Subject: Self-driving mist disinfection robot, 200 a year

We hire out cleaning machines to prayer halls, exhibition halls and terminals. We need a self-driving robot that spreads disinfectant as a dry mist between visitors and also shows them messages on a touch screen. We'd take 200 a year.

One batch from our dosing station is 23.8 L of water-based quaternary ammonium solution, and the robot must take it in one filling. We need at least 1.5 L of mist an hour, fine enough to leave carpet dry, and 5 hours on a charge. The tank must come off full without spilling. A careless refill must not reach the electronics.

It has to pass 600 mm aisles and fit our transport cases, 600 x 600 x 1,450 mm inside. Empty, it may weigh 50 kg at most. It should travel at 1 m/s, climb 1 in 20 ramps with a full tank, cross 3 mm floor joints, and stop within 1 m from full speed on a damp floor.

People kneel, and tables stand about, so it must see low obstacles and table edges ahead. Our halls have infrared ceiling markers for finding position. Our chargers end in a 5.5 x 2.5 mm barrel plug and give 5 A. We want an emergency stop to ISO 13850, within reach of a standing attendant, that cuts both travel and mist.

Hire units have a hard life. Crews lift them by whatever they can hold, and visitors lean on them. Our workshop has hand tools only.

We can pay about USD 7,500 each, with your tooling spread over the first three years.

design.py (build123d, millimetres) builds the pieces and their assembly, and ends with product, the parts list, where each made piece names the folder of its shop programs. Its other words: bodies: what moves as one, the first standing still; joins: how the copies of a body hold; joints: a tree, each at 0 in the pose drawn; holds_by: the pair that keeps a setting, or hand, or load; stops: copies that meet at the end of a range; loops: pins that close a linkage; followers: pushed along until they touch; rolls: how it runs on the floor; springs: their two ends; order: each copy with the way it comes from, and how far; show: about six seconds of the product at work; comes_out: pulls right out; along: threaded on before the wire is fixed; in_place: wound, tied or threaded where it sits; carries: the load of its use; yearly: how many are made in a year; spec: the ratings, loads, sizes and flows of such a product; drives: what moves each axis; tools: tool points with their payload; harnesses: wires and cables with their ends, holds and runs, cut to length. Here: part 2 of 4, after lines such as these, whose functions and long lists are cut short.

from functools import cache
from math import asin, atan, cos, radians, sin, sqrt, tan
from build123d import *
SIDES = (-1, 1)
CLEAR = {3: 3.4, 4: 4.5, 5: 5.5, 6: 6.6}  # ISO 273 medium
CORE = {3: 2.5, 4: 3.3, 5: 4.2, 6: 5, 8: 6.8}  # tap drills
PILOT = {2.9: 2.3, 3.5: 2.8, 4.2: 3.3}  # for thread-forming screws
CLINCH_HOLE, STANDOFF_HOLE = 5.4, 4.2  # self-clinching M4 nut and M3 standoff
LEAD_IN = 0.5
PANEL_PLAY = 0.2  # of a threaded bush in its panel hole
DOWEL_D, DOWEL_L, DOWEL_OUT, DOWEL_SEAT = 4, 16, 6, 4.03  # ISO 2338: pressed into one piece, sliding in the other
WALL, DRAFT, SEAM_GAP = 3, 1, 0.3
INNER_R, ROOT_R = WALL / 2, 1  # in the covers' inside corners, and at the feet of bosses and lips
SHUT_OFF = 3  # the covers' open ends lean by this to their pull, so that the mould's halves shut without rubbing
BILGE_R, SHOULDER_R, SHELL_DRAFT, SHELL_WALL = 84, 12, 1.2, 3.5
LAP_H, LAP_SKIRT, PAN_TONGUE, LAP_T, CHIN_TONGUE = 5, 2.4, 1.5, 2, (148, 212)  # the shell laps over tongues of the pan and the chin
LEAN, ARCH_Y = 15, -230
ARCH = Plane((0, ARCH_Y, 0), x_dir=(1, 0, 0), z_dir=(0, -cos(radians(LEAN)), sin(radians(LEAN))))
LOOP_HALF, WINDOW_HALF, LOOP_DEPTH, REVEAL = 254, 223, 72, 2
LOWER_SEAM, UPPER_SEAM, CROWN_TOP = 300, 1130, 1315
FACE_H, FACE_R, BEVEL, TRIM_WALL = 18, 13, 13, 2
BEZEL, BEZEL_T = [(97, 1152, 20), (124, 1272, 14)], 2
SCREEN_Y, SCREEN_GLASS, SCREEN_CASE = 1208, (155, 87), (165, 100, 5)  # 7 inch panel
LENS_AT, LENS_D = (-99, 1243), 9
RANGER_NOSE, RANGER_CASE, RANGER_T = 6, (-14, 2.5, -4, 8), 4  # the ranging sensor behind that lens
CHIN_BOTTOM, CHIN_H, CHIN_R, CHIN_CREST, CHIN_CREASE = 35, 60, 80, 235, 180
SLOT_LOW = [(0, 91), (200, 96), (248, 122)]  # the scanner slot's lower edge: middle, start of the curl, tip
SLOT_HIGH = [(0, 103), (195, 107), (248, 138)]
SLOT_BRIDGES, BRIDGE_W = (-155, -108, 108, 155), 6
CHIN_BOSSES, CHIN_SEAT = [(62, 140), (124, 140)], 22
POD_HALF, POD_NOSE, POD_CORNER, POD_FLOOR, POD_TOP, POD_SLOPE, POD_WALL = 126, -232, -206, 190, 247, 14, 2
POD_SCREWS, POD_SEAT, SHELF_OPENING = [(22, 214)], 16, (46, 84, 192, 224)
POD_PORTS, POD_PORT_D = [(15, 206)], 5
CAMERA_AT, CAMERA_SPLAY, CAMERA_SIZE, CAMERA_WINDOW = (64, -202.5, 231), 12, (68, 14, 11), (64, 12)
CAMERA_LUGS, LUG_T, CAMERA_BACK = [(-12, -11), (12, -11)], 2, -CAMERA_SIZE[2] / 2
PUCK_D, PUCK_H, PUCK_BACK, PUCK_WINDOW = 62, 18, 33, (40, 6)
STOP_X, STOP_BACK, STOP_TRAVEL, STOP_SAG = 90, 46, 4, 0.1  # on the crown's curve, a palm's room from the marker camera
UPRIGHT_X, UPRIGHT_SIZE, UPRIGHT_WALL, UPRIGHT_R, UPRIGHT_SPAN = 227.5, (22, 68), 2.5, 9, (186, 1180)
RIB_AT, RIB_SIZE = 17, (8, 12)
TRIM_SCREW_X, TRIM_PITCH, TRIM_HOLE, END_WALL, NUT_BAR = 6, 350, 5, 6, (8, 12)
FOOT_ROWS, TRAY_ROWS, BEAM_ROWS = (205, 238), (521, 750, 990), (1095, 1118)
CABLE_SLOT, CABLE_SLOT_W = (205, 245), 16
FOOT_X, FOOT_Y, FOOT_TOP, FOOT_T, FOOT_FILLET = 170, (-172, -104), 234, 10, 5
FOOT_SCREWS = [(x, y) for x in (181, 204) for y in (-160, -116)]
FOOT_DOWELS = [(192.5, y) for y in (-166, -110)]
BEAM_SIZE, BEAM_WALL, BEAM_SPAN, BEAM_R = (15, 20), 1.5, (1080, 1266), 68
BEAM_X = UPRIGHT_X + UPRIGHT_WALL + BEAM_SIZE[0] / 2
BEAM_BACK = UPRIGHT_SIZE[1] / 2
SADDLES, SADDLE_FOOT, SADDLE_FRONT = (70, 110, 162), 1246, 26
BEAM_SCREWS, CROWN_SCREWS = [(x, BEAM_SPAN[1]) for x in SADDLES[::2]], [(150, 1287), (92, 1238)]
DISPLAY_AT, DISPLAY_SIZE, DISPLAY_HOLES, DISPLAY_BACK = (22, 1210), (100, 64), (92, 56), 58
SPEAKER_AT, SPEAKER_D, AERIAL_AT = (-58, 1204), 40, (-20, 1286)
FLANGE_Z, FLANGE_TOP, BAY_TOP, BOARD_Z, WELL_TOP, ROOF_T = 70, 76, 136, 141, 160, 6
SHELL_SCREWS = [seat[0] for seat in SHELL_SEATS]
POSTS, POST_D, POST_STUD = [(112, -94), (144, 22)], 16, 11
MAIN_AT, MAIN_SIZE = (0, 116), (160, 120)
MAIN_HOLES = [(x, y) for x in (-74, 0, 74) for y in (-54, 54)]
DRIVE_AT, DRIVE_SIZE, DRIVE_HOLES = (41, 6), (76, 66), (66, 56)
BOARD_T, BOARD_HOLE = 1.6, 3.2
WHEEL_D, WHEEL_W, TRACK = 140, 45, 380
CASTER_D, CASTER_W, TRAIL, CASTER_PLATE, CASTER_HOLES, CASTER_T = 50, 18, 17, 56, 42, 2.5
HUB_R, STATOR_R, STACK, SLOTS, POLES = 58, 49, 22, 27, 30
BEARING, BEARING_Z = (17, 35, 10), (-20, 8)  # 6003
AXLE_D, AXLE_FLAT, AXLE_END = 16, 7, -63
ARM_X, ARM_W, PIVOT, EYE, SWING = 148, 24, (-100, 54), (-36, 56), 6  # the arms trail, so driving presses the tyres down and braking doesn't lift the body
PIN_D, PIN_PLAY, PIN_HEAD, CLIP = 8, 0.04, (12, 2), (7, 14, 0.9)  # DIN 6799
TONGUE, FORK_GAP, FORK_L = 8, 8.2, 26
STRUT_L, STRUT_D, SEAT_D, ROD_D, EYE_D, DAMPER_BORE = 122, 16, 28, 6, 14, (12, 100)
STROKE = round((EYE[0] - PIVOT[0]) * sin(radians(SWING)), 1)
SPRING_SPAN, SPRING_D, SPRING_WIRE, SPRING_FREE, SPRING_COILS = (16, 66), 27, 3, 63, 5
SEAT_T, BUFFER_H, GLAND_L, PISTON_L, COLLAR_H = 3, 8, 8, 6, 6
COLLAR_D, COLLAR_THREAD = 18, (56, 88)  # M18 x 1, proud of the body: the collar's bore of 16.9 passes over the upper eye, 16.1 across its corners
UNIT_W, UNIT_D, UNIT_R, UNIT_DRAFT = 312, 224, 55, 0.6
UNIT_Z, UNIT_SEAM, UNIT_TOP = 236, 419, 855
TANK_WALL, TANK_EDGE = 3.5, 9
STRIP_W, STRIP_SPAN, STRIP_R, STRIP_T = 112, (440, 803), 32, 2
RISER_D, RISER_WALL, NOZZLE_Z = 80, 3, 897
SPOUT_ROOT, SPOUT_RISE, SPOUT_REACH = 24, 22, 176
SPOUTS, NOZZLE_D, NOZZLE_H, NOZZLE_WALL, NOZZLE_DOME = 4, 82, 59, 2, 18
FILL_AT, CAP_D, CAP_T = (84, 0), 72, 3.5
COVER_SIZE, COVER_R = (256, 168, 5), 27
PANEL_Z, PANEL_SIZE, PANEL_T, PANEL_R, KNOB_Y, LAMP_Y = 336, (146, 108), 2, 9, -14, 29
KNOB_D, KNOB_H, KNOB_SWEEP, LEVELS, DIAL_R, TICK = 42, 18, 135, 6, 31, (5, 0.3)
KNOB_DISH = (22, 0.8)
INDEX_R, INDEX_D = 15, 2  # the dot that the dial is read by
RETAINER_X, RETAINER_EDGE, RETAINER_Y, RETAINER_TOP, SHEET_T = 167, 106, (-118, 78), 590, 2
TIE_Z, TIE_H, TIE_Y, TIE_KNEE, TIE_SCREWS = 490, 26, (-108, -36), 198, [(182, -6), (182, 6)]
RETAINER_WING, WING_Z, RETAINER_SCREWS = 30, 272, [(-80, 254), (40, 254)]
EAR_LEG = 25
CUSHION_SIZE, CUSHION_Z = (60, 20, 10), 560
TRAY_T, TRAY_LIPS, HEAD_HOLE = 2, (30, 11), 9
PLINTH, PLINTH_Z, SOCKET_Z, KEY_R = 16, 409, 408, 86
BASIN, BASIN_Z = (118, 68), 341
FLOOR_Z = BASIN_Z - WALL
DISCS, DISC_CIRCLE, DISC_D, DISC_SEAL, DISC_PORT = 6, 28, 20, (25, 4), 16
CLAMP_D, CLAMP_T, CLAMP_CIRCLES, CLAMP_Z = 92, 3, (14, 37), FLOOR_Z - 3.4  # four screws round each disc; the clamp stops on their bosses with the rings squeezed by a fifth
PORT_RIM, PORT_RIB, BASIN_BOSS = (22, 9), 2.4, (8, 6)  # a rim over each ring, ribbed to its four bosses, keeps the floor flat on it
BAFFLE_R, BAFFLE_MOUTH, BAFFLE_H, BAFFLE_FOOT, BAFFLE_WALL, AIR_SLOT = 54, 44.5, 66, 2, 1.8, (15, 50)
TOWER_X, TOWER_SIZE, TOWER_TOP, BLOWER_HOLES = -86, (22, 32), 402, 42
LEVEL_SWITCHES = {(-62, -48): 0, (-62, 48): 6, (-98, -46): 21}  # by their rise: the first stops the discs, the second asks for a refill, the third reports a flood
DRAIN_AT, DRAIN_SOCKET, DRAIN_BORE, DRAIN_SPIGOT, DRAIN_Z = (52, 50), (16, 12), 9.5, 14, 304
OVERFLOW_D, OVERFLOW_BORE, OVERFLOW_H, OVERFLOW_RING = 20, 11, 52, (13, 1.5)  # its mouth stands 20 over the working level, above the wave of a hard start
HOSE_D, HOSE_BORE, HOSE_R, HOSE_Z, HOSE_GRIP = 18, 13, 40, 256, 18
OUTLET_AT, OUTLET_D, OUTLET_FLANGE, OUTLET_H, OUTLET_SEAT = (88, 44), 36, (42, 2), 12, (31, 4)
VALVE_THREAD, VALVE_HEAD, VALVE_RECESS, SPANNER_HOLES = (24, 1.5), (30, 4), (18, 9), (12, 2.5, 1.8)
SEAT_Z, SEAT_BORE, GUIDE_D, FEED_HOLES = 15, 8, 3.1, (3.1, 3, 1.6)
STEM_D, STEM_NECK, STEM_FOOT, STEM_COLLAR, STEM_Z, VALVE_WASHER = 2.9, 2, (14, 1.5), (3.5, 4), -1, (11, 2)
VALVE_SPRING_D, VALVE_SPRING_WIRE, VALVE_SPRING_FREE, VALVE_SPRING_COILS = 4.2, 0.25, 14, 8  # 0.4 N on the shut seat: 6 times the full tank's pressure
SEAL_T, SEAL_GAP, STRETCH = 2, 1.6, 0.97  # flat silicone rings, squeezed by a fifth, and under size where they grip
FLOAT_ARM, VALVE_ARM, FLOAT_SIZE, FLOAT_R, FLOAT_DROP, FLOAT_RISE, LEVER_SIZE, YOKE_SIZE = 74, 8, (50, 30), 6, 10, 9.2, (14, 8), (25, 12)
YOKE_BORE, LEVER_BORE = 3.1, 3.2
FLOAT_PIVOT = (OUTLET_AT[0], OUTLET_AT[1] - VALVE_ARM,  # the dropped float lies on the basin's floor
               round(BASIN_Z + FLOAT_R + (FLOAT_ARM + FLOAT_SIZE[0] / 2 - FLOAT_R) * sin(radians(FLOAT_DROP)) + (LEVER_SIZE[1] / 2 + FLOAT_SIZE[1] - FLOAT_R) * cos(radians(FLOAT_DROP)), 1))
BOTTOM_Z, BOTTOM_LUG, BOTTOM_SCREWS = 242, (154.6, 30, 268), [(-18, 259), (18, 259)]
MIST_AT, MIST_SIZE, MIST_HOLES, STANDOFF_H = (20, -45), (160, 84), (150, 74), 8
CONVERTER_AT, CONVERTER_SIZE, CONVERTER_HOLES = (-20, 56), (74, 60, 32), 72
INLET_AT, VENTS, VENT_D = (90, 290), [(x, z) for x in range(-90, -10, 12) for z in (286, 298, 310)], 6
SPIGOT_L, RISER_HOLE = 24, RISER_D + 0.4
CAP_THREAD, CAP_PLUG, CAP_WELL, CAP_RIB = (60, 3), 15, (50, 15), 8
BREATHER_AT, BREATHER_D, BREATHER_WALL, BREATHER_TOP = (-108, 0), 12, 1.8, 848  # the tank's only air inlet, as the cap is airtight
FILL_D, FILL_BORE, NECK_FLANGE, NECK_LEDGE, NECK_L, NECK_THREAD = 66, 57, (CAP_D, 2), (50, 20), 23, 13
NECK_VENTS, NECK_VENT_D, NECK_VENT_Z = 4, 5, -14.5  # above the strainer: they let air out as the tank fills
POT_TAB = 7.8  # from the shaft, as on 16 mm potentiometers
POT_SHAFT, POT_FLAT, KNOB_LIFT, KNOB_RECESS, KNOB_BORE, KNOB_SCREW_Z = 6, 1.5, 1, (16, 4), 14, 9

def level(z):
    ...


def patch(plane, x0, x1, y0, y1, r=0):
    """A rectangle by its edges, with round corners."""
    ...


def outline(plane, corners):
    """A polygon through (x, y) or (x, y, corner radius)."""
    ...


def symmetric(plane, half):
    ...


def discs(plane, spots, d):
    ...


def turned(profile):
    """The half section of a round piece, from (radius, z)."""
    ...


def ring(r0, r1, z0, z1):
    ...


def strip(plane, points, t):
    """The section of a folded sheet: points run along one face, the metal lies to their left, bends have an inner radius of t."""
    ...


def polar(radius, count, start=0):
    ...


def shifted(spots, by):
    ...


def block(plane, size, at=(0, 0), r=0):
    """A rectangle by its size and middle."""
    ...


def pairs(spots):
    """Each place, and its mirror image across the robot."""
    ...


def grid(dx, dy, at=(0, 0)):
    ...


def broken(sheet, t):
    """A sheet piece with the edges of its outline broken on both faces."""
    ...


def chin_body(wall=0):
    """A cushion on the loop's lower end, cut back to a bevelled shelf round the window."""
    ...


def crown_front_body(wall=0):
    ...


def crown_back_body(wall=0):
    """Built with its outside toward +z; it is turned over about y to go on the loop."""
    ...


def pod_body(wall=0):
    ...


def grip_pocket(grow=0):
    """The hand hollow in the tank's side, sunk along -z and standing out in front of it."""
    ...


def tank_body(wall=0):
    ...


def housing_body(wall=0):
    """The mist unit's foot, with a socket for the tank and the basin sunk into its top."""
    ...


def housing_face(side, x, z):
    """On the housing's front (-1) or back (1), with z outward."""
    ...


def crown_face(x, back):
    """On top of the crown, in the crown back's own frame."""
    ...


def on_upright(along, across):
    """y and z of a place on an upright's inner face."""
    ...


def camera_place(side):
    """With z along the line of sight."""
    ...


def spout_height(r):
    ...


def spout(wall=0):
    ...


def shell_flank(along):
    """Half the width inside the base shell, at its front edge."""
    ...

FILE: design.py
def make_chin():
    with BuildSketch() as slot:
        low, high = SLOT_LOW, SLOT_HIGH
        add(symmetric(Plane.XY, [(30, low[0][1]), (*low[1], 90), (*low[2], 2), (*high[2], 2), (*high[1], 90), (30, high[0][1])]))
        with Locations(*[(x, low[0][1]) for x in SLOT_BRIDGES]):
            Rectangle(BRIDGE_W, CHIN_H, mode=Mode.SUBTRACT)
    with BuildPart() as p:
        add(chin_body())
        add(chin_body(WALL), mode=Mode.SUBTRACT)
        extrude(slot.sketch, CHIN_H, mode=Mode.SUBTRACT)
        for side in SIDES:
            faces = [[(side * (shell_flank(along) - SEAM_GAP - inset), along) for along in CHIN_TONGUE] for inset in (0, LAP_T)]
            extrude(outline(level(-LAP_H), faces[0] + faces[1][::-1]), 2 * LAP_H - LEAD_IN, taper=-0.6)
        for spots, seat, d in ((CHIN_BOSSES, CHIN_SEAT, 9), (POD_SCREWS, POD_SEAT, 8)):
            add(extrude(discs(level(seat), pairs(spots), d), CHIN_H, taper=-DRAFT / 2, mode=Mode.PRIVATE) & chin_body(WALL / 2))
            fillet(p.edges(Select.NEW), ROOT_R)
        add(extrude(discs(level(CHIN_SEAT), pairs(CHIN_BOSSES), PILOT[4.2] + 0.1), CHIN_H, taper=DRAFT / 2, mode=Mode.PRIVATE) & chin_body(WALL), mode=Mode.SUBTRACT)
        extrude(discs(level(POD_SEAT), pairs(POD_SCREWS), CLEAR[3]), CHIN_H, mode=Mode.SUBTRACT)
        for side in SIDES:
            extrude(patch(Plane.XY, side * SHELF_OPENING[0], side * SHELF_OPENING[1], *SHELF_OPENING[2:], 6), CHIN_H - 8, taper=DRAFT, mode=Mode.SUBTRACT)
    return p.part


def make_camera_pod():
    with BuildPart() as p:
        add(pod_body())
        add(pod_body(POD_WALL), mode=Mode.SUBTRACT)
        add(extrude(block(ARCH, (2 * POD_HALF, 2 * LOWER_SEAM)), 1 + POD_WALL, mode=Mode.PRIVATE) & pod_body())
        add(extrude(discs(ARCH, pairs(POD_SCREWS), 8), 2 * CHIN_H, mode=Mode.PRIVATE) & pod_body(POD_WALL / 2))
        extrude(discs(ARCH.offset(POD_SEAT), pairs(POD_SCREWS), PILOT[2.9]), 22, mode=Mode.SUBTRACT)
        extrude(discs(Plane.XZ.offset(-POD_NOSE), pairs(POD_PORTS), POD_PORT_D), -10, mode=Mode.SUBTRACT)
        for side in SIDES:
            seat = Plane(camera_place(side)).offset(CAMERA_BACK + LUG_T)
            add(extrude(discs(seat, CAMERA_LUGS, 7), 20, mode=Mode.PRIVATE) & pod_body(POD_WALL / 2))
            extrude(discs(seat, CAMERA_LUGS, PILOT[2.9]), 10, mode=Mode.SUBTRACT)
            extrude(block(Plane(camera_place(side)), CAMERA_WINDOW, r=5), 20, mode=Mode.SUBTRACT)
    return p.part


# ---------------------------------------------------------------- loop frame and head

FOOT_SECTION = [(FOOT_X, WELL_TOP), (UPRIGHT_X, WELL_TOP), (UPRIGHT_X, FOOT_TOP), (UPRIGHT_X - FOOT_T, FOOT_TOP, 3),
                (UPRIGHT_X - FOOT_T, WELL_TOP + FOOT_T, FOOT_FILLET), (FOOT_X, WELL_TOP + FOOT_T, 3)]
CHEEK_SCREWS = [on_upright(row, side * RIB_AT) for row in FOOT_ROWS for side in SIDES]
DOWEL_ROW = sum(FOOT_ROWS) / 2
CHEEK_DOWELS = [on_upright(DOWEL_ROW, side * RIB_AT) for side in SIDES]


def make_right_foot():
    with BuildPart() as p:
        extrude(outline(Plane.XZ.offset(-FOOT_Y[1]), FOOT_SECTION), FOOT_Y[1] - FOOT_Y[0])
        for spots, d in ((FOOT_SCREWS, CLEAR[6]), (FOOT_DOWELS, DOWEL_D)):
            extrude(discs(level(WELL_TOP), spots, d), FOOT_T, mode=Mode.SUBTRACT)
        with BuildSketch(Plane.YZ.offset(UPRIGHT_X)):
            with Locations(*CHEEK_SCREWS):
                Circle(CLEAR[5] / 2)
            with Locations(*CHEEK_DOWELS):
                Circle(DOWEL_D / 2)
            with Locations(on_upright(sum(CABLE_SLOT) / 2, 0)):
                SlotOverall(CABLE_SLOT[1] - CABLE_SLOT[0], CABLE_SLOT_W, rotation=90 - LEAN)
        extrude(amount=-FOOT_T, mode=Mode.SUBTRACT)
    return p.part


def make_left_foot():
    with BuildPart() as p:
        mirror(make_right_foot(), Plane.YZ)
    return p.part


def upright_section():
    """x outward from the inner face; two ribs and the thick end walls take the threads."""
    width, half, w = UPRIGHT_SIZE[0], UPRIGHT_SIZE[1] / 2, UPRIGHT_WALL
    with BuildSketch() as s:
        add(outline(Plane.XY, [(0, -half, 1), (width, -half, UPRIGHT_R), (width, half, UPRIGHT_R), (0, half, 1)]))
        add(outline(Plane.XY, [(w, w - half, 1), (width - w, w - half, UPRIGHT_R - w), (width - w, half - w, UPRIGHT_R - w), (w, half - w, 1)]), mode=Mode.SUBTRACT)
        with Locations(*[(RIB_SIZE[0] / 2, side * RIB_AT) for side in SIDES]):
            RectangleRounded(*RIB_SIZE, 1.5)
        for side in SIDES:
            add(patch(Plane.XY, 1, 2 * TRIM_SCREW_X, side * (half - 1), side * (half - END_WALL), 1))
    return s.sketch


UPRIGHT_THREADS = [(side * RIB_AT, row) for row in FOOT_ROWS + TRAY_ROWS for side in SIDES]
UPRIGHT_SEATS = pairs([(RIB_AT, DOWEL_ROW)])
TRIM_MIDDLE, TRIM_HALF = (LOWER_SEAM + UPPER_SEAM) / 2, (UPPER_SEAM - LOWER_SEAM) / 2 - SEAM_GAP
TRIM_SCREWS = [(TRIM_SCREW_X, k * TRIM_PITCH) for k in (-1, 0, 1)]


def make_upright():
    with BuildPart() as p:
        extrude(level(UPRIGHT_SPAN[0]) * upright_section(), UPRIGHT_SPAN[1] - UPRIGHT_SPAN[0])
        with BuildSketch(Plane.YZ):
            with Locations(*UPRIGHT_THREADS):
                Circle(5 / 2)
            with Locations(*UPRIGHT_SEATS):
                Circle(DOWEL_SEAT / 2)
            with Locations(*[(0, row) for row in BEAM_ROWS]):
                Circle(CLEAR[5] / 2)
            with Locations((0, sum(CABLE_SLOT) / 2)):
                SlotOverall(CABLE_SLOT[1] - CABLE_SLOT[0], CABLE_SLOT_W, rotation=90)
        extrude(amount=RIB_SIZE[0], mode=Mode.SUBTRACT)
        for side in SIDES:
            extrude(discs(Plane.XZ.offset(side * BEAM_BACK), shifted(TRIM_SCREWS, (0, TRIM_MIDDLE)), 4), -side * END_WALL, mode=Mode.SUBTRACT)
    return p.part


def trim_outline(way):
    """The white (1) or black (-1) trim from the side: its ends are bevelled to the leaning ends of the covers."""
    near, far, longest = -BEAM_BACK, way * LOOP_DEPTH - BEAM_BACK, TRIM_HALF + LOOP_DEPTH * tan(radians(SHUT_OFF))
    return outline(Plane.YZ, [(near, -TRIM_HALF), (far, -longest), (far, longest), (near, TRIM_HALF)])


def make_side_trim(drilled=True):
    """The white skin round an upright's outside and back, in the upright's frame, with y to the rear."""
    inner, outer, front, w = WINDOW_HALF - UPRIGHT_X, LOOP_HALF - UPRIGHT_X, -BEAM_BACK, TRIM_WALL
    back = front + LOOP_DEPTH
    with BuildPart() as p:
        with BuildSketch():
            add(outline(Plane.XY, [(outer, front), (outer, back, SHOULDER_R), (inner, back, 1), (inner, BEAM_BACK), (2 * TRIM_SCREW_X, BEAM_BACK), (2 * TRIM_SCREW_X, back - w),
                                   (outer - w, back - w, SHOULDER_R - w), (outer - w, front + w), (UPRIGHT_SIZE[0], front + w), (UPRIGHT_SIZE[0], front)]))
            for y in (-RIB_AT, RIB_AT):
                add(patch(Plane.XY, UPRIGHT_SIZE[0], outer - w, y - w, y + w))
        extrude(amount=2 * TRIM_HALF, both=True)
        extrude(trim_outline(1), LOOP_DEPTH, both=True, mode=Mode.INTERSECT)
        if drilled:
            extrude(discs(Plane.XZ, TRIM_SCREWS, TRIM_HOLE), -back, mode=Mode.SUBTRACT)
    return p.part


def make_front_trim(drilled=True):
    """The black bar on an upright's front; its screws bear on its back wall and are reached through its face."""
    inner, outer, base, w = WINDOW_HALF - UPRIGHT_X, LOOP_HALF - REVEAL - UPRIGHT_X, -BEAM_BACK, TRIM_WALL
    with BuildPart() as p:
        with BuildSketch():
            add(outline(Plane.XY, [(inner, base, 0.4), (outer, base, 0.4), (outer - 0.6, base - FACE_H, FACE_R), (inner + BEVEL, base - FACE_H, 3)]))
            add(outline(Plane.XY, [(inner + 2 * w, base - w, 1), (outer - w, base - w, 1), (outer - 0.6 - w, base - FACE_H + w, FACE_R - w), (inner + BEVEL + w / 2, base - FACE_H + w, 1)]), mode=Mode.SUBTRACT)
        extrude(amount=2 * TRIM_HALF, both=True)
        extrude(trim_outline(-1), LOOP_DEPTH, both=True, mode=Mode.INTERSECT)
        if drilled:
            extrude(discs(Plane.XZ, TRIM_SCREWS, TRIM_HOLE), BEAM_BACK + 2 * w, mode=Mode.SUBTRACT)
            extrude(discs(Plane.XZ.offset(BEAM_BACK + 2 * w), TRIM_SCREWS, HEAD_HOLE), FACE_H, mode=Mode.SUBTRACT)
    return p.part


def make_crown_beam():
    low, high = BEAM_SPAN
    with BuildPart() as p:
        with BuildLine() as path:
            FilletPolyline((BEAM_X, low), (BEAM_X, high), (-BEAM_X, high), (-BEAM_X, low), radius=BEAM_R)
        with BuildSketch(Plane.XZ.offset(-low)):
            with Locations((BEAM_X, 0)):
                RectangleRounded(*BEAM_SIZE, 2 * BEAM_WALL)
                RectangleRounded(BEAM_SIZE[0] - 2 * BEAM_WALL, BEAM_SIZE[1] - 2 * BEAM_WALL, BEAM_WALL, mode=Mode.SUBTRACT)
        sweep(path=path.line)
        extrude(discs(Plane.XY, pairs(BEAM_SCREWS), 4), BEAM_SIZE[1], both=True, mode=Mode.SUBTRACT)
        extrude(discs(Plane.YZ, [(row, 0) for row in BEAM_ROWS], CLEAR[5]), BEAM_X, both=True, mode=Mode.SUBTRACT)
    return p.part


NUT_BAR_HOLES = [(row - sum(BEAM_ROWS) / 2, 0) for row in BEAM_ROWS]


def make_nut_bar():
    """Lies in each leg of the crown beam, whose wall is too thin for a thread; flush with the leg's end, its holes are in line."""
    (thick, wide), long = NUT_BAR, sum(BEAM_ROWS) - 2 * BEAM_SPAN[0]
    with BuildPart() as p:
        extrude(block(Plane.YZ, (long, wide)), thick / 2, both=True)
        extrude(discs(Plane.YZ, NUT_BAR_HOLES, 5), thick, both=True, mode=Mode.SUBTRACT)
    return p.part


def bezel_outline(z, grow=0):
    with BuildSketch(level(z)) as s:
        add(symmetric(Plane.XY, BEZEL))
        if grow:
            offset(amount=grow)
    return s.sketch


@cache
def crown_front_hollows():
    with BuildPart() as p:
        extrude(bezel_outline(FACE_H - BEZEL_T, 0.3), BEZEL_T)
    return p.part


def make_crown_front():
    with BuildPart() as p:
        add(crown_front_body())
        add(crown_front_body(WALL), mode=Mode.SUBTRACT)
        extrude(bezel_outline(FACE_H - BEZEL_T - WALL, BEZEL_T), BEZEL_T + LEAD_IN)
        fillet(p.edges(Select.NEW), INNER_R)
        add(crown_front_hollows(), mode=Mode.SUBTRACT)
        extrude(block(Plane.XY, (SCREEN_CASE[0] + 1, SCREEN_CASE[1] + 1), (0, SCREEN_Y), 1), FACE_H, mode=Mode.SUBTRACT)
        extrude(discs(Plane.XY, [LENS_AT], RANGER_NOSE + PANEL_PLAY), FACE_H, mode=Mode.SUBTRACT)
        extrude(discs(Plane.XY, pairs(CROWN_SCREWS), 7.5), FACE_H - WALL + 0.5, taper=-DRAFT)
        fillet(p.edges(Select.NEW), ROOT_R)
        extrude(discs(Plane.XY, pairs(CROWN_SCREWS), PILOT[3.5]), FACE_H - WALL - 1, taper=DRAFT / 2, mode=Mode.SUBTRACT)
    return p.part


def make_screen_bezel():
    with BuildPart() as p:
        extrude(bezel_outline(0), BEZEL_T)
        extrude(block(Plane.XY, (SCREEN_GLASS[0] + 0.5, SCREEN_GLASS[1] + 0.5), (0, SCREEN_Y), 1), BEZEL_T, mode=Mode.SUBTRACT)
        extrude(discs(Plane.XY, [LENS_AT], LENS_D + 0.2), BEZEL_T, mode=Mode.SUBTRACT)
    return p.part


@cache
def crown_back_hollows():
    with BuildPart() as p:
        extrude(discs(level(WALL), pairs(CROWN_SCREWS), 8), LOOP_DEPTH, taper=-0.6)
    return p.part


@cache
def crown_saddles():
    """Ribs that straddle the beam: they lead a lift by the crown, or a blow on the stop button, into the frame."""
    with BuildPart() as p:
        for x in (side * x for side in SIDES for x in SADDLES):
            extrude(patch(level(SADDLE_FRONT), x - 0.7, x + 0.7, SADDLE_FOOT, CROWN_TOP), LOOP_DEPTH, taper=-0.6)
        add(crown_back_body(WALL / 2), mode=Mode.INTERSECT)
        extrude(block(level(BEAM_BACK + BEAM_SIZE[1] / 2), (2 * LOOP_HALF, BEAM_SIZE[0] + 0.2), (0, BEAM_SPAN[1])), -BEAM_SIZE[1], taper=-0.6, mode=Mode.SUBTRACT)
    return p.part


def make_crown_back(drilled=True):
    floor, beam = LOOP_DEPTH - WALL, BEAM_BACK + BEAM_SIZE[1] / 2
    speaker, display = (-SPEAKER_AT[0], SPEAKER_AT[1]), grid(*DISPLAY_HOLES, (-DISPLAY_AT[0], DISPLAY_AT[1]))
    with BuildPart() as p:
        add(crown_back_body())
        add(crown_back_body(WALL), mode=Mode.SUBTRACT)
        extrude(discs(Plane.XY, pairs(CROWN_SCREWS), 12), floor + 1, taper=-0.6)
        fillet(p.edges(Select.NEW), ROOT_R)
        add(crown_back_hollows(), mode=Mode.SUBTRACT)
        extrude(discs(Plane.XY, pairs(CROWN_SCREWS), 4), WALL, mode=Mode.SUBTRACT)
        add(crown_saddles())
        for spots, seat, screw in ((pairs(BEAM_SCREWS), beam, 3.5), (display, DISPLAY_BACK, 2.9)):
            extrude(discs(level(seat), spots, 2 * screw + 0.5), floor - seat, taper=-DRAFT)
            extrude(discs(level(seat), spots, PILOT[screw]), floor - seat, taper=DRAFT / 2, mode=Mode.SUBTRACT)
        extrude(discs(level(floor), shifted([(0, 0)] + polar(7, 6) + polar(14, 12), speaker), 3), WALL, mode=Mode.SUBTRACT)
        if drilled:
            for face in (crown_face(0, PUCK_BACK), crown_face(STOP_X, STOP_BACK)):
                extrude(discs(face, [(0, 0)], 16 + PANEL_PLAY), -2 * WALL, mode=Mode.SUBTRACT)
    return p.part


# ---------------------------------------------------------------- mist unit and its mount

POST_H = UNIT_Z - TRAY_T - WELL_TOP
POST = [(0, POST_H), (POST_D / 2 - 0.5, POST_H), (POST_D / 2, POST_H - 0.5), (POST_D / 2, 0), (3.1, 0), (3.1, -2), (4, -2), (4, 1 - POST_STUD), (3, -POST_STUD), (0, -POST_STUD)]
POST_THREAD, POST_KEY, POST_KEY_DEPTH = 21, 8, 6  # it is tightened from above with a hexagon key


def make_tray_post():
    with BuildPart() as p:
        revolve(turned(POST))
        extrude(discs(level(POST_H), [(0, 0)], 6), -POST_THREAD, mode=Mode.SUBTRACT)
        extrude(discs(level(POST_H), [(0, 0)], CORE[6]), -POST_THREAD - 3, mode=Mode.SUBTRACT)
        extrude(discs(level(POST_H), [(0, 0)], POST_KEY + 0.1), -POST_KEY_DEPTH - 1, mode=Mode.SUBTRACT)
        with BuildSketch(level(POST_H)):
            RegularPolygon((POST_KEY + 0.1) / 2, 6, major_radius=False)
        extrude(amount=-POST_KEY_DEPTH, mode=Mode.SUBTRACT)
    return p.part


def tray_sheet():
    x, y, z, bend = RETAINER_X - SHEET_T, -RETAINER_Y[0], UNIT_Z - TRAY_T, 2 * TRAY_T
    with BuildPart() as p:
        extrude(strip(Plane.XZ, [(-x, z + TRAY_LIPS[0]), (-x, z), (x, z), (x, z + TRAY_LIPS[0])], TRAY_T), y - 2 * bend, both=True)
        extrude(strip(Plane.YZ, [(-y, z + TRAY_LIPS[1]), (-y, z), (0, z)], TRAY_T), RETAINER_EDGE - SHEET_T, both=True)
        extrude(strip(Plane.YZ, [(0, z), (y, z), (y, z + TRAY_LIPS[1])], TRAY_T), x - 2 * bend, both=True)
        extrude(discs(level(z), pairs([SHELL_SCREWS[1]]), HEAD_HOLE), TRAY_T, mode=Mode.SUBTRACT)
        extrude(discs(level(z), pairs(POSTS), CLEAR[6]), TRAY_T, mode=Mode.SUBTRACT)
        extrude(discs(Plane.YZ, RETAINER_SCREWS, CLINCH_HOLE), x, both=True, mode=Mode.SUBTRACT)
    return p.part


def make_mounting_tray():
    return broken(tray_sheet(), TRAY_T)


def retainer_sheet():
    front, rear = RETAINER_Y
    with BuildPart() as p:
        extrude(strip(level(UNIT_Z + 1), [(RETAINER_EDGE, front), (RETAINER_X, front), (RETAINER_X, rear), (RETAINER_X - RETAINER_WING, rear + RETAINER_WING)], SHEET_T), RETAINER_TOP - UNIT_Z - 1)
        fillet(p.edges().group_by(Axis.Z)[-1].filter_by(GeomType.LINE).sort_by(SortBy.LENGTH)[:2], 4)
        extrude(patch(Plane.YZ, rear - 6, UNIT_D, 0, WING_Z, 2), RETAINER_X, mode=Mode.SUBTRACT)  # the rear wing clears the tray's lip
        extrude(discs(Plane.YZ.offset(RETAINER_X), RETAINER_SCREWS, CLEAR[4]), -SHEET_T, mode=Mode.SUBTRACT)
    return p.part


def make_right_retainer():
    return broken(retainer_sheet(), SHEET_T)


def make_left_retainer():
    with BuildPart() as p:
        mirror(make_right_retainer(), Plane.YZ)
    return p.part


TIE_BOLT_Y = on_upright(TRAY_ROWS[0], -RIB_AT)[0]


def make_retainer_ear():
    """Spot welded to the retainer's side; the tie is screwed to it from the front."""
    y = TIE_Y[0] + SHEET_T
    with BuildPart() as p:
        extrude(strip(Plane.XY, [(RETAINER_X, y + EAR_LEG), (RETAINER_X, y), (RETAINER_X + EAR_LEG, y)], SHEET_T), TIE_H / 2, both=True)
        extrude(discs(Plane.XZ, TIE_SCREWS, CLINCH_HOLE), UNIT_D, mode=Mode.SUBTRACT)
    return p.part


def make_retainer_tie():
    front, rear = TIE_Y
    with BuildPart() as p:
        extrude(strip(Plane.XY, [(RETAINER_X + 2 * SHEET_T, front), (TIE_KNEE, front), (UPRIGHT_X, front + UPRIGHT_X - TIE_KNEE), (UPRIGHT_X, rear)], SHEET_T), TIE_H / 2, both=True)
        extrude(discs(Plane.XZ, TIE_SCREWS, CLEAR[4]), UNIT_D, mode=Mode.SUBTRACT)
        extrude(discs(Plane.YZ, [(TIE_BOLT_Y, 0)], CLEAR[5]), UPRIGHT_X, mode=Mode.SUBTRACT)
    return p.part


def make_retainer_cushion():
    with BuildPart() as p:
        extrude(block(Plane.XY, CUSHION_SIZE, r=5), CUSHION_SIZE[2])
    return p.part


DISC_SPOTS, CLAMP_SCREWS = polar(DISC_CIRCLE, DISCS), [at for r in CLAMP_CIRCLES for at in polar(r, DISCS, 180 / DISCS)]
BLOWER_SCREWS = [(TOWER_X + side * BLOWER_HOLES / 2, 0) for side in SIDES]
RAISED_SWITCHES = [(at, rise) for at, rise in LEVEL_SWITCHES.items() if rise]


@cache
def drain_socket():
    r, depth = DRAIN_SOCKET[0] / 2, DRAIN_SOCKET[1]
    with BuildPart() as p:
        with Locations((*DRAIN_AT, BASIN_Z)):
            add(round_piece((0, 0), (r + LEAD_IN, 0), (r, -1), (r, -depth), (0, -depth)))
    return p.part


@cache
def port_grid():
    """The rims of the disc ports, the closed bosses of the clamp's screws, and the ribs that tie each rim to the four bosses round it."""
    rim, height = PORT_RIM
    ribs = [patch(Plane((port.X, port.Y, BASIN_Z), x_dir=way), DISC_PORT / 2, way.length, -PORT_RIB / 2, PORT_RIB / 2).face()
            for port in map(Vector, DISC_SPOTS) for way in sorted((Vector(at) - port for at in CLAMP_SCREWS), key=abs)[:4]]
    with BuildPart() as p:
        extrude(discs(level(BASIN_Z), DISC_SPOTS, rim), height, taper=DRAFT)
        extrude(discs(level(BASIN_Z), CLAMP_SCREWS, BASIN_BOSS[0]), height, taper=DRAFT)
        extrude(ribs, height, taper=DRAFT)
    return p.part


@cache
def housing_skin():
    """The housing as seen from above: the air tower, the port rims and the closed screw bosses stand in its basin, and the drain's socket is sunk into it."""
    with BuildPart() as p:
        add(housing_body())
        extrude(block(level(BASIN_Z), (TOWER_SIZE[0] + 5, TOWER_SIZE[1] + 5), (TOWER_X, 0), 6), TOWER_TOP - BASIN_Z, taper=DRAFT)
        extrude(discs(level(BASIN_Z), BLOWER_SCREWS, BASIN_BOSS[0]), BASIN_BOSS[1], taper=DRAFT)
        add(port_grid())
        extrude(discs(level(FLOOR_Z), DISC_SPOTS, DISC_PORT), WALL + PORT_RIM[1], taper=-DRAFT, mode=Mode.SUBTRACT)
        for at, rise in RAISED_SWITCHES:
            extrude(discs(level(BASIN_Z), [at], 18 + 2 * WALL), rise, taper=DRAFT)
        add(drain_socket(), mode=Mode.SUBTRACT)
        for grow, taper, mode in ((4, DRAFT, Mode.ADD), (0.5, -DRAFT, Mode.SUBTRACT)):  # a rim that locates the valve yoke
            extrude(block(level(BASIN_Z), (YOKE_SIZE[0] + grow, YOKE_SIZE[1] + grow), FLOAT_PIVOT), WALL, taper=taper, mode=mode)
    return p.part


def make_mist_housing(drilled=True):
    with BuildPart() as p:
        add(housing_skin())
        add(housing_body(WALL), mode=Mode.SUBTRACT)
        extrude(block(level(FLOOR_Z), (TOWER_SIZE[0] + 5, TOWER_SIZE[1] + 5), (TOWER_X, 0), 6), CLAMP_Z - FLOOR_Z, taper=DRAFT)
        extrude(block(level(CLAMP_Z), TOWER_SIZE, (TOWER_X, 0), 3.5), TOWER_TOP - CLAMP_Z, taper=DRAFT, mode=Mode.SUBTRACT)
        extrude(discs(level(FLOOR_Z), CLAMP_SCREWS + BLOWER_SCREWS, BASIN_BOSS[0]), CLAMP_Z - FLOOR_Z, taper=DRAFT)
        for spots, height in ((CLAMP_SCREWS, PORT_RIM[1]), (BLOWER_SCREWS, BASIN_BOSS[1])):
            extrude(discs(level(CLAMP_Z), spots, PILOT[3.5]), height + 4, mode=Mode.SUBTRACT)
        extrude(discs(level(FLOOR_Z), DISC_SPOTS, DISC_SEAL[0] + 4), -2.5)
        extrude(discs(level(FLOOR_Z), DISC_SPOTS, DISC_SEAL[0] + 1), -2.5, mode=Mode.SUBTRACT)
        for at, rise in RAISED_SWITCHES:
            extrude(discs(level(FLOOR_Z), [at], 18), rise, taper=DRAFT, mode=Mode.SUBTRACT)
        extrude(discs(level(FLOOR_Z), LEVEL_SWITCHES, 8 + PANEL_PLAY), TOWER_TOP - FLOOR_Z, mode=Mode.SUBTRACT)
        extrude(discs(level(FLOOR_Z), [DRAIN_AT], DRAIN_SOCKET[0] + 2 * WALL), -DRAIN_SOCKET[1], taper=DRAFT)
        extrude(discs(level(DRAIN_Z), [DRAIN_AT], DRAIN_SPIGOT), FLOOR_Z - DRAIN_Z, taper=-UNIT_DRAFT)
        add(drain_socket(), mode=Mode.SUBTRACT)
        extrude(discs(level(FLOOR_Z), [DRAIN_AT], DRAIN_BORE), DRAIN_Z - FLOOR_Z, taper=-UNIT_DRAFT, mode=Mode.SUBTRACT)
        if drilled:
            for face, d in housing_holes():
                extrude(discs(face, [(0, 0)], d), 2 * WALL, both=True, mode=Mode.SUBTRACT)
    return p.part


def housing_side(side, y, z):
    lean = tan(radians(UNIT_DRAFT))
    return Plane((side * (UNIT_W / 2 + (UNIT_SEAM - z) * lean), y, z), z_dir=(side, 0, 0))


def housing_holes():
    holes = [(housing_face(-1, 0, PANEL_Z + KNOB_Y), 7 + PANEL_PLAY), (housing_face(-1, 0, PANEL_Z + LAMP_Y), 8 + PANEL_PLAY), (housing_face(1, *INLET_AT), 12 + PANEL_PLAY)]
    holes += [(housing_face(-1, -POT_TAB, PANEL_Z + KNOB_Y), 3), (housing_face(1, DRAIN_AT[0], HOSE_Z), HOSE_D + 0.5)]
    return holes + [(housing_face(1, *at), VENT_D) for at in VENTS] + [(housing_side(side, *at), CLEAR[4]) for side in SIDES for at in BOTTOM_SCREWS]


def make_disc_clamp():
    with BuildPart() as p:
        with BuildSketch():
            Circle(CLAMP_D / 2)
            with Locations(*DISC_SPOTS):
                Circle(DISC_PORT / 2, mode=Mode.SUBTRACT)
            with Locations(*CLAMP_SCREWS):
                Circle(2, mode=Mode.SUBTRACT)
        extrude(amount=CLAMP_T)
    return p.part


CONVERTER_SCREWS = [(CONVERTER_AT[0], CONVERTER_AT[1] + side * CONVERTER_HOLES / 2) for side in SIDES]


def make_housing_floor():
    x, half, top = BOTTOM_LUG
    with BuildPart() as p:
        extrude(block(level(BOTTOM_Z), (2 * x - 12, UNIT_D - 6), r=UNIT_R - 3), SHEET_T)
        extrude(strip(Plane.XZ, [(-x, top), (-x, BOTTOM_Z), (x, BOTTOM_Z), (x, top)], SHEET_T), half, both=True)
        extrude(discs(Plane.YZ, BOTTOM_SCREWS, CLINCH_HOLE), x, both=True, mode=Mode.SUBTRACT)
        for spots, d in ((grid(*MIST_HOLES, MIST_AT), STANDOFF_HOLE), (CONVERTER_SCREWS, CLINCH_HOLE)):
            extrude(discs(level(BOTTOM_Z), spots, d), SHEET_T, mode=Mode.SUBTRACT)
    return p.part


@cache
def baffle_body(wall=0):
    with BuildPart() as p:
        revolve(turned([(0, 0), (BAFFLE_R - wall, 0), (BAFFLE_R - wall - BAFFLE_FOOT * tan(radians(DRAFT)), BAFFLE_FOOT), (BAFFLE_MOUTH - wall, BAFFLE_H), (0, BAFFLE_H)]))
    return p.part


def make_mist_baffle():
    """An open chimney round the discs, whose fountains rise freely into the riser; liquid and air enter through its slots."""
    with BuildPart() as p:
        add(baffle_body())
        add(baffle_body(BAFFLE_WALL), mode=Mode.SUBTRACT)
        with BuildSketch():
            with PolarLocations(BAFFLE_R, DISCS):
                Rectangle(2 * AIR_SLOT[0], AIR_SLOT[0])
        extrude(amount=AIR_SLOT[1], taper=2 * DRAFT, mode=Mode.SUBTRACT)
    return p.part

def make_tank():
    with BuildPart() as p:
        add(tank_body())
        add(tank_body(TANK_WALL), mode=Mode.SUBTRACT)
        extrude(discs(level(PLINTH_Z), [(0, 0)], RISER_HOLE), UNIT_TOP, mode=Mode.SUBTRACT)
        extrude(discs(level(UNIT_TOP), [FILL_AT], FILL_D), -2 * TANK_WALL, mode=Mode.SUBTRACT)
        for at, d in ((OUTLET_AT, OUTLET_D), (BREATHER_AT, BREATHER_D)):
            extrude(discs(level(PLINTH_Z), [at], d), 2 * TANK_WALL, mode=Mode.SUBTRACT)
    return p.part


RISER_FOOT = PLINTH_Z - 2
RISER = [(RISER_D / 2 - RISER_WALL, RISER_FOOT), (RISER_D / 2 - 1, RISER_FOOT), (RISER_D / 2, RISER_FOOT + 1), (RISER_D / 2, NOZZLE_Z), (RISER_D / 2 - RISER_WALL, NOZZLE_Z)]


def make_riser():
    with BuildPart() as p:
        revolve(turned(RISER))
    return p.part


def make_breather_pipe():
    """Takes the tank's air from the basin. If the valve weeps or sticks, the rising liquid covers its mouth and the tank holds its contents by suction, with or without power"""
    with BuildPart() as p:
        revolve(ring(BREATHER_D / 2 - BREATHER_WALL, BREATHER_D / 2, RISER_FOOT, BREATHER_TOP))
    return p.part


COVER_HOLES = [((0, 0), RISER_HOLE), (FILL_AT, CAP_D + 1.5)]


def make_tank_cover():
    with BuildPart() as p:
        extrude(block(Plane.XY, COVER_SIZE, r=COVER_R), COVER_SIZE[2])
        for at, d in COVER_HOLES:
            extrude(discs(Plane.XY, [at], d), COVER_SIZE[2], mode=Mode.SUBTRACT)
    return p.part


def make_grip_strip():
    with BuildPart() as p:
        add(grip_pocket(-0.3))
        split(bisect_by=Plane.XY, keep=Keep.BOTTOM)
        extrude(patch(Plane.XY, -STRIP_W / 2, STRIP_W / 2, *STRIP_SPAN, STRIP_R), STRIP_T)
        add(grip_pocket(-0.3 - STRIP_T), mode=Mode.SUBTRACT)
    return p.part


@cache
def nozzle_body(wall=0, reach=SPOUT_REACH):
    r, bore = NOZZLE_D / 2, RISER_D / 2 - RISER_WALL
    spigot = [(r - wall - 0.6, 6), (bore - 0.2 - wall, 0), (bore - 0.5 - wall, -SPIGOT_L)] if wall else [(r - 0.6, 0), (bore - 0.2, 0), (bore - 0.45, 2 - SPIGOT_L), (bore - 1.2, -SPIGOT_L)]
    with BuildPart() as p:
        revolve(turned([(0, NOZZLE_H - wall), (r - wall + 0.3, NOZZLE_H - wall, NOZZLE_DOME - wall), *spigot, (0, -SPIGOT_L)]))
        with PolarLocations(0, SPOUTS):
            add(spout(wall))
        extrude(block(Plane.XY, (2 * reach, 2 * reach)), reach, both=True, mode=Mode.INTERSECT)
    return p.part


@cache
def above_nozzle_seam():
    """All that lies over the seam, which follows the spouts' middle lines."""
    with BuildPart() as p:
        loft([block(level(spout_height(r)), (2 * r, 2 * r)) for r in (5, 2 * SPOUT_REACH)], ruled=True)
    return p.part


def make_nozzle_body():
    with BuildPart() as p:
        add(nozzle_body())
        add(above_nozzle_seam(), mode=Mode.SUBTRACT)
        add(nozzle_body(NOZZLE_WALL), mode=Mode.SUBTRACT)
    return p.part


def make_nozzle_top():
    with BuildPart() as p:
        add(nozzle_body())
        add(above_nozzle_seam(), mode=Mode.INTERSECT)
        add(nozzle_body(NOZZLE_WALL), mode=Mode.SUBTRACT)
    return p.part


def thread_end(d, pitch, shoulder, tip):
    """The outline of a male thread, from its relief at the shoulder to its chamfered tip."""
    way, root = (1 if tip > shoulder else -1), d / 2 - 2 * pitch / 3
    relief = shoulder + way * 1.5 * pitch
    return [(root, shoulder), (root, relief), (d / 2, relief), (d / 2, tip - way * 2 * pitch / 3), (root, tip)]


CAP = [(0, CAP_T), (CAP_D / 2 - 1, CAP_T), (CAP_D / 2, CAP_T - 1), (CAP_D / 2, 0), *thread_end(*CAP_THREAD, 0, -CAP_PLUG), (0, -CAP_PLUG)]
NECK = [(FILL_D / 2 - 1, -NECK_L), (FILL_D / 2, 1 - NECK_L), (FILL_D / 2, 0), (NECK_FLANGE[0] / 2, 0), (NECK_FLANGE[0] / 2, NECK_FLANGE[1]), (CAP_THREAD[0] / 2 + LEAD_IN, NECK_FLANGE[1]),
        (FILL_BORE / 2, 0), (FILL_BORE / 2, -NECK_LEDGE[1]), (NECK_LEDGE[0] / 2, -NECK_LEDGE[1]), (NECK_LEDGE[0] / 2, -NECK_L)]


def make_fill_neck():
    with BuildPart() as p:
        revolve(turned(NECK))
        extrude(discs(level(-NECK_THREAD), [(0, 0)], CAP_THREAD[0]), NECK_L, mode=Mode.SUBTRACT)
        for way in polar(1, NECK_VENTS):
            extrude(discs(Plane((0, 0, NECK_VENT_Z), z_dir=(*way, 0)), [(0, 0)], NECK_VENT_D), FILL_D, mode=Mode.SUBTRACT)
    return p.part


def finger_wells():
    with BuildSketch(level(CAP_T)) as s:
        Circle(CAP_WELL[0] / 2)
        Rectangle(CAP_RIB, CAP_D, mode=Mode.SUBTRACT)
        fillet(s.vertices(), 5.5)
    return s.sketch


def make_fill_cap():
    """A screw cap, turned by the rib between two finger wells."""
    with BuildPart() as p:
        revolve(turned(CAP))
        extrude(finger_wells(), -CAP_WELL[1], mode=Mode.SUBTRACT)
    return p.part


def make_cap_gasket():
    """Stretched over the cap's thread, it stays in the relief behind it."""
    with BuildPart() as p:
        revolve(ring(STRETCH * thread_end(*CAP_THREAD, 0, -CAP_PLUG)[0][0], CAP_D / 2 - 1, 0, SEAL_T))
    return p.part


# The tank's valve, with z = 0 on the tank's underside; it unscrews from below with a pin spanner.
# Its spring and the liquid keep it shut, also when the tank is lifted off; the sinking float pushes it open.
OUTLET = [(VALVE_THREAD[0] / 2, OUTLET_H), (OUTLET_D / 2 - 1, OUTLET_H), (OUTLET_D / 2, OUTLET_H - 1), (OUTLET_D / 2, 0), (OUTLET_FLANGE[0] / 2, 0),
          (OUTLET_FLANGE[0] / 2, -OUTLET_FLANGE[1]), (OUTLET_SEAT[0] / 2, -OUTLET_FLANGE[1]), (OUTLET_SEAT[0] / 2, OUTLET_SEAT[1]), (VALVE_THREAD[0] / 2, OUTLET_SEAT[1])]
VALVE_SHOULDER = OUTLET_SEAT[1] - SEAL_GAP
VALVE_FOOT = VALVE_SHOULDER - VALVE_HEAD[1]
VALVE = [(VALVE_RECESS[0] / 2, VALVE_FOOT), (VALVE_HEAD[0] / 2, VALVE_FOOT), (VALVE_HEAD[0] / 2, VALVE_SHOULDER), *thread_end(*VALVE_THREAD, VALVE_SHOULDER, SEAT_Z - 2),
         (SEAT_BORE / 2 + 2.6, SEAT_Z - 2), (SEAT_BORE / 2 + 0.6, SEAT_Z), (SEAT_BORE / 2, SEAT_Z), (SEAT_BORE / 2, SEAT_Z - 1), (GUIDE_D / 2, SEAT_Z - 1),
         (GUIDE_D / 2, VALVE_RECESS[1]), (VALVE_RECESS[0] / 2, VALVE_RECESS[1])]
STEM_TOP, STEM_SEAT = SEAT_Z + VALVE_WASHER[1] + 2, STEM_Z + STEM_FOOT[1]
STEM = [(0, STEM_TOP), (STEM_NECK / 2, STEM_TOP), (STEM_D / 2, STEM_TOP - 1), (STEM_D / 2, STEM_TOP - 2), (STEM_NECK / 2, STEM_TOP - 2), (STEM_NECK / 2, SEAT_Z), (STEM_D / 2, SEAT_Z),
        (STEM_D / 2, STEM_SEAT + STEM_COLLAR[1]), (STEM_COLLAR[0] / 2, STEM_SEAT + STEM_COLLAR[1]), (STEM_COLLAR[0] / 2, STEM_SEAT), (STEM_FOOT[0] / 2, STEM_SEAT), (STEM_FOOT[0] / 2, STEM_Z), (0, STEM_Z)]
STEM_TRAVEL = VALVE_RECESS[1] - STEM_SEAT - STEM_COLLAR[1]
OVERFLOW = [(OVERFLOW_BORE / 2, 1 - DRAIN_SOCKET[1]),
            *[(DRAIN_SOCKET[0] / 2 - inset, z) for inset, z in ((0.8, 1 - DRAIN_SOCKET[1]), (0.15, 2 - DRAIN_SOCKET[1]), (0.15, -7), (1.25, -7), (1.25, -5), (0.15, -5), (0.15, 0))],
            (OVERFLOW_D / 2, 0), (OVERFLOW_D / 2, OVERFLOW_H), (OVERFLOW_BORE / 2, OVERFLOW_H)]


def make_tank_outlet():
    with BuildPart() as p:
        revolve(turned(OUTLET))
    return p.part


def make_valve_body():
    circle, d, depth = SPANNER_HOLES
    with BuildPart() as p:
        revolve(turned(VALVE))
        extrude(discs(Plane.XY, polar(*FEED_HOLES[:2]), FEED_HOLES[2]), SEAT_Z, mode=Mode.SUBTRACT)
        extrude(discs(level(VALVE_FOOT), polar(circle, 2), d), depth, mode=Mode.SUBTRACT)
    return p.part


def make_valve_gasket():
    with BuildPart() as p:
        revolve(ring(VALVE_THREAD[0] / 2 - 0.25, VALVE_HEAD[0] / 2, 0, SEAL_T))
    return p.part


def make_valve_stem():
    with BuildPart() as p:
        revolve(turned(STEM))
    return p.part


def make_valve_spring():
    with BuildPart() as p:
        revolve(ring(VALVE_SPRING_D / 2 - VALVE_SPRING_WIRE, VALVE_SPRING_D / 2, 0, VALVE_RECESS[1] - STEM_SEAT - STEM_LIFT))
    return p.part


def make_overflow_pipe():
    """Stands in the drain and keeps the liquid under the air tower's mouth; pulled out, it empties the basin into the catch bottle."""
    with BuildPart() as p:
        revolve(turned(OVERFLOW))
    return p.part


YOKE_EARS = PLINTH_Z - OUTLET_FLANGE[1] - FLOAT_PIVOT[2]


def yoke_outline():
    """The tank's outlet stands on the ears, so that seat and pivot keep their distance however the tank's floor creeps."""
    half, gap, foot = YOKE_SIZE[0] / 2, LEVER_SIZE[0] / 2 + 0.5, BASIN_Z - FLOAT_PIVOT[2]
    return symmetric(Plane.XZ, [(half, foot), (half, YOKE_EARS), (gap, YOKE_EARS), (gap, -10, 3.2)])


def make_valve_yoke():
    with BuildPart() as p:
        extrude(yoke_outline(), YOKE_SIZE[1] / 2, both=True)
        extrude(discs(Plane.YZ, [(0, 0)], YOKE_BORE), YOKE_SIZE[0], both=True, mode=Mode.SUBTRACT)
    return p.part


def make_float_lever(drilled=True):
    width, height = LEVER_SIZE
    with BuildPart() as p:
        extrude(patch(Plane.XY, -width / 2, width / 2, -FLOAT_ARM - 6, VALVE_ARM + 6, 2), height / 2, both=True)
        if drilled:
            extrude(discs(Plane.YZ, [(0, 0)], LEVER_BORE), width, both=True, mode=Mode.SUBTRACT)
            for y, d in ((-FLOAT_ARM, CLEAR[4]), (VALVE_ARM, 4)):
                extrude(discs(Plane.XY, [(0, y)], d), height, both=True, mode=Mode.SUBTRACT)
    return p.part


def make_valve_pad():
    with BuildPart() as p:
        revolve(ring(STRETCH * STEM_NECK / 2, VALVE_WASHER[0] / 2, 0, VALVE_WASHER[1]))
    return p.part


TICK_ANGLES = [270 + KNOB_SWEEP - k * 2 * KNOB_SWEEP / LEVELS for k in range(LEVELS + 1)]  # off, and six levels


def make_control_panel():
    with BuildPart() as p:
        extrude(block(Plane.XY, PANEL_SIZE, r=PANEL_R), PANEL_T)
        extrude(discs(Plane.XY, [(0, KNOB_Y)], 7 + PANEL_PLAY), PANEL_T, mode=Mode.SUBTRACT)
        extrude(discs(Plane.XY, [(0, LAMP_Y)], 8 + PANEL_PLAY), PANEL_T, mode=Mode.SUBTRACT)
        with BuildSketch(level(PANEL_T)):
            with BuildLine(mode=Mode.PRIVATE) as dial:
                CenterArc((0, KNOB_Y), DIAL_R, TICK_ANGLES[-1], 2 * KNOB_SWEEP)
            SlotArc(dial.wire(), TICK[1])
            with Locations(*[Pos(0, KNOB_Y) * Rot(0, 0, angle) * Pos(DIAL_R - TICK[0] / 2, 0) for angle in TICK_ANGLES]):
                Rectangle(*TICK)
        extrude(amount=-0.3, mode=Mode.SUBTRACT)
    return p.part


KNOB = [(0, KNOB_H), (KNOB_D / 2 - 2, KNOB_H), (KNOB_D / 2, KNOB_H - 2), (KNOB_D / 2, 0.5), (KNOB_D / 2 - 0.5, 0), (0, 0)]


def make_knob():
    with BuildPart() as p:
        revolve(turned(KNOB))
        extrude(discs(Plane.XY, [(0, 0)], KNOB_RECESS[0]), KNOB_RECESS[1], mode=Mode.SUBTRACT)
        extrude(discs(Plane.XY, [(0, 0)], POT_SHAFT + 0.1), KNOB_BORE, mode=Mode.SUBTRACT)
        extrude(discs(Plane.XZ, [(0, KNOB_SCREW_Z)], 4), KNOB_D, mode=Mode.SUBTRACT)
        extrude(discs(level(KNOB_H), [(0, 0)], KNOB_DISH[0]), -KNOB_DISH[1], mode=Mode.SUBTRACT)
        extrude(discs(level(KNOB_H), [(0, -INDEX_R)], INDEX_D), -INDEX_D / 2, mode=Mode.SUBTRACT)
    return p.part


# ---------------------------------------------------------------- circuit boards, bare


def bare_board(size, holes):
    with BuildPart() as p:
        extrude(block(Plane.XY, size), BOARD_T)
        extrude(discs(Plane.XY, holes, BOARD_HOLE), BOARD_T, mode=Mode.SUBTRACT)
    return p.part


def make_main_board():
    return bare_board(MAIN_SIZE, MAIN_HOLES)


def make_drive_board():
    return bare_board(DRIVE_SIZE, grid(*DRIVE_HOLES))


def make_mist_board():
    return bare_board(MIST_SIZE, grid(*MIST_HOLES))


# ---------------------------------------------------------------- bought units


def round_piece(*profile):
    with BuildPart() as p:
        revolve(turned(profile))
    return p.part


def sleeve(r0, r1, z0, z1):
    return round_piece((r0, z0), (r1, z0), (r1, z1), (r0, z1))


def make_motor_axle():
    """The hub motor's parts lie about z, which points outward from the middle of the tyre."""
    seat, shoulder = BEARING[0] / 2, ARM_X + ARM_W / 2 - TRACK / 2
    end = BEARING_Z[1] + BEARING[2]
    with BuildPart() as p:
        revolve(turned([(4.5, AXLE_END), (AXLE_D / 2, AXLE_END), (AXLE_D / 2, shoulder), (11, shoulder), (11, BEARING_Z[0]), (seat, BEARING_Z[0]), (seat, end), (0, end), (0, AXLE_END + 1), (4.5, AXLE_END + 1)]))
        extrude(patch(level(shoulder), AXLE_FLAT, AXLE_D, -AXLE_D, AXLE_D), AXLE_END, mode=Mode.SUBTRACT)
    return p.part


@cache
def make_motor_stator():
    with BuildPart() as p:
        revolve(turned([(BEARING[0] / 2, -10), (11, -10), (13, -9), (13, -2), (30, -2), (30, -STACK / 2), (35, -STACK / 2), (35, STACK / 2), (30, STACK / 2), (30, 2), (13, 2), (11, 8), (BEARING[0] / 2, 8)]))
        with BuildSketch():
            with PolarLocations(41, SLOTS):
                Rectangle(14, 4.5)
            with PolarLocations(STATOR_R - 1.2, SLOTS):
                Rectangle(2, 9)
        extrude(amount=STACK / 2, both=True)
    return p.part


def make_motor_winding():
    with BuildPart() as p:
        revolve(ring(35.5, 46.5, -STACK / 2 - 4.5, STACK / 2 + 4.5))
        with PolarLocations(41, SLOTS):
            Box(14, 4.5, STACK, mode=Mode.SUBTRACT)
        with PolarLocations(43, SLOTS, 180 / SLOTS):
            Box(10, 0.8, 2 * STACK, mode=Mode.SUBTRACT)
    return p.part


def make_motor_rotor():
    with BuildPart() as p:
        revolve(ring(STATOR_R + 0.6, HUB_R - 3, -STACK / 2, STACK / 2))
        with PolarLocations(STATOR_R + 1, POLES):
            Box(5, 1, STACK, mode=Mode.SUBTRACT)
    return p.part


def make_motor_hub():
    face, seat, z = WHEEL_W / 2, BEARING[1] / 2, BEARING_Z[1]
    return round_piece((0, face), (24, face), (26, face - 1.5), (46, face - 1.5), (48, face), (HUB_R, face), (HUB_R, -18), (HUB_R - 3, -18), (HUB_R - 3, 18),
                       (21, 18), (21, z), (seat, z), (seat, z + BEARING[2]), (14, z + BEARING[2]), (14, 19.5), (0, 19.5))


def make_motor_cover():
    face, seat, z = -WHEEL_W / 2, BEARING[1] / 2, BEARING_Z[0]
    return round_piece((13, face), (HUB_R, face), (HUB_R, -18), (21, -18), (21, z + BEARING[2]), (seat, z + BEARING[2]), (seat, z), (13, z))


def make_tyre():
    with BuildPart() as p:
        revolve(turned([(HUB_R, -WHEEL_W / 2), (WHEEL_D / 2, -WHEEL_W / 2, 8), (WHEEL_D / 2, WHEEL_W / 2, 8), (HUB_R, WHEEL_W / 2)]))
        for z in (-7, 7):
            revolve(ring(WHEEL_D / 2 - 1.5, WHEEL_D / 2, z - 1, z + 1), mode=Mode.SUBTRACT)
    return p.part


def make_bearing_inner_ring():
    return sleeve(BEARING[0] / 2, 11.35, 0, BEARING[2])


def make_bearing_outer_ring():
    return sleeve(11.4, BEARING[1] / 2, 0, BEARING[2])


def make_encoder_board():
    return sleeve(13, 29, -9, -7.5)


def make_encoder_ring():
    return sleeve(21, 25, -13, -10)


DAMPER_MOUTH, SPRING_SPIGOT = SPRING_SPAN[0] + BUFFER_H + STROKE, SPRING_D / 2 - SPRING_WIRE - 0.3


def damper_eye(z, neck):
    """An eye with its rubber bush, on a flat neck that ends at another height."""
    with BuildPart() as p:
        with BuildSketch(Plane.YZ):
            add(patch(Plane.XY, -6, 6, z, neck))
            with Locations((0, z)):
                Circle(EYE_D / 2)
                Circle(PIN_D / 2, mode=Mode.SUBTRACT)
        extrude(amount=TONGUE / 2, both=True)
        for side in SIDES:
            with BuildSketch(Plane.YZ.offset(side * TONGUE / 2)):
                with Locations((0, z)):
                    Circle(EYE_D / 2 - 1.4)
                    Circle(PIN_D / 2 + 0.6, mode=Mode.SUBTRACT)
            extrude(amount=-side * 0.6, mode=Mode.SUBTRACT)
    return p.part


def make_damper_rod():
    """From the lower eye upward; the piston ends the droop on the body's gland."""
    seat, piston, r = SPRING_SPAN[0], DAMPER_MOUTH + GLAND_L + STROKE, DAMPER_BORE[0] / 2 - 0.03
    with BuildPart() as p:
        revolve(turned([(0, seat - SEAT_T), (SEAT_D / 2, seat - SEAT_T), (SEAT_D / 2, seat), (ROD_D / 2, seat), (ROD_D / 2, piston), (r, piston), (r, piston + PISTON_L), (0, piston + PISTON_L)]))
        revolve(ring(SPRING_SPIGOT - 1, SPRING_SPIGOT, seat, seat + SEAT_T))
        add(damper_eye(0, seat))
    return p.part


def make_damper_body():
    rod, (bore, end), gland, top = ROD_D / 2 + 0.03, DAMPER_BORE, DAMPER_MOUTH + GLAND_L, STRUT_L - EYE_D / 2 - 2.5
    with BuildPart() as p:
        revolve(turned([(rod, DAMPER_MOUTH), (STRUT_D / 2, DAMPER_MOUTH), (STRUT_D / 2, top), (0, top), (0, end), (bore / 2, end), (bore / 2, gland), (rod, gland)]))
        revolve(ring(STRUT_D / 2, COLLAR_D / 2, *COLLAR_THREAD))
        add(damper_eye(STRUT_L, top))
    return p.part


def make_bump_stop():
    return sleeve(ROD_D / 2, STRUT_D / 2 - 1, 0, BUFFER_H)


def make_spring_collar():
    """Screwed down the damper's body, it sets the load on the tyre."""
    with BuildPart() as p:
        revolve(turned([(COLLAR_D / 2, -SEAT_T), (SPRING_SPIGOT, -SEAT_T), (SPRING_SPIGOT, 0), (SEAT_D / 2, 0), (SEAT_D / 2, COLLAR_H), (COLLAR_D / 2, COLLAR_H)]))
        extrude(discs(level(2), polar(SEAT_D / 2, 4), 4), COLLAR_H, mode=Mode.SUBTRACT)
    return p.part


def make_caster_plate():
    with BuildPart() as p:
        extrude(block(level(FLANGE_Z), (CASTER_PLATE, CASTER_PLATE), r=6), -CASTER_T)
        revolve(turned([(0, FLANGE_Z), (18, FLANGE_Z), (18, FLANGE_Z - 7, 3), (4, FLANGE_Z - 7), (4, FLANGE_Z - 11.1), (8, FLANGE_Z - 11.1), (8, FLANGE_Z - 13), (0, FLANGE_Z - 13)]))
        extrude(discs(level(FLANGE_Z), grid(CASTER_HOLES, CASTER_HOLES), CLEAR[5]), -CASTER_T, mode=Mode.SUBTRACT)
    return p.part
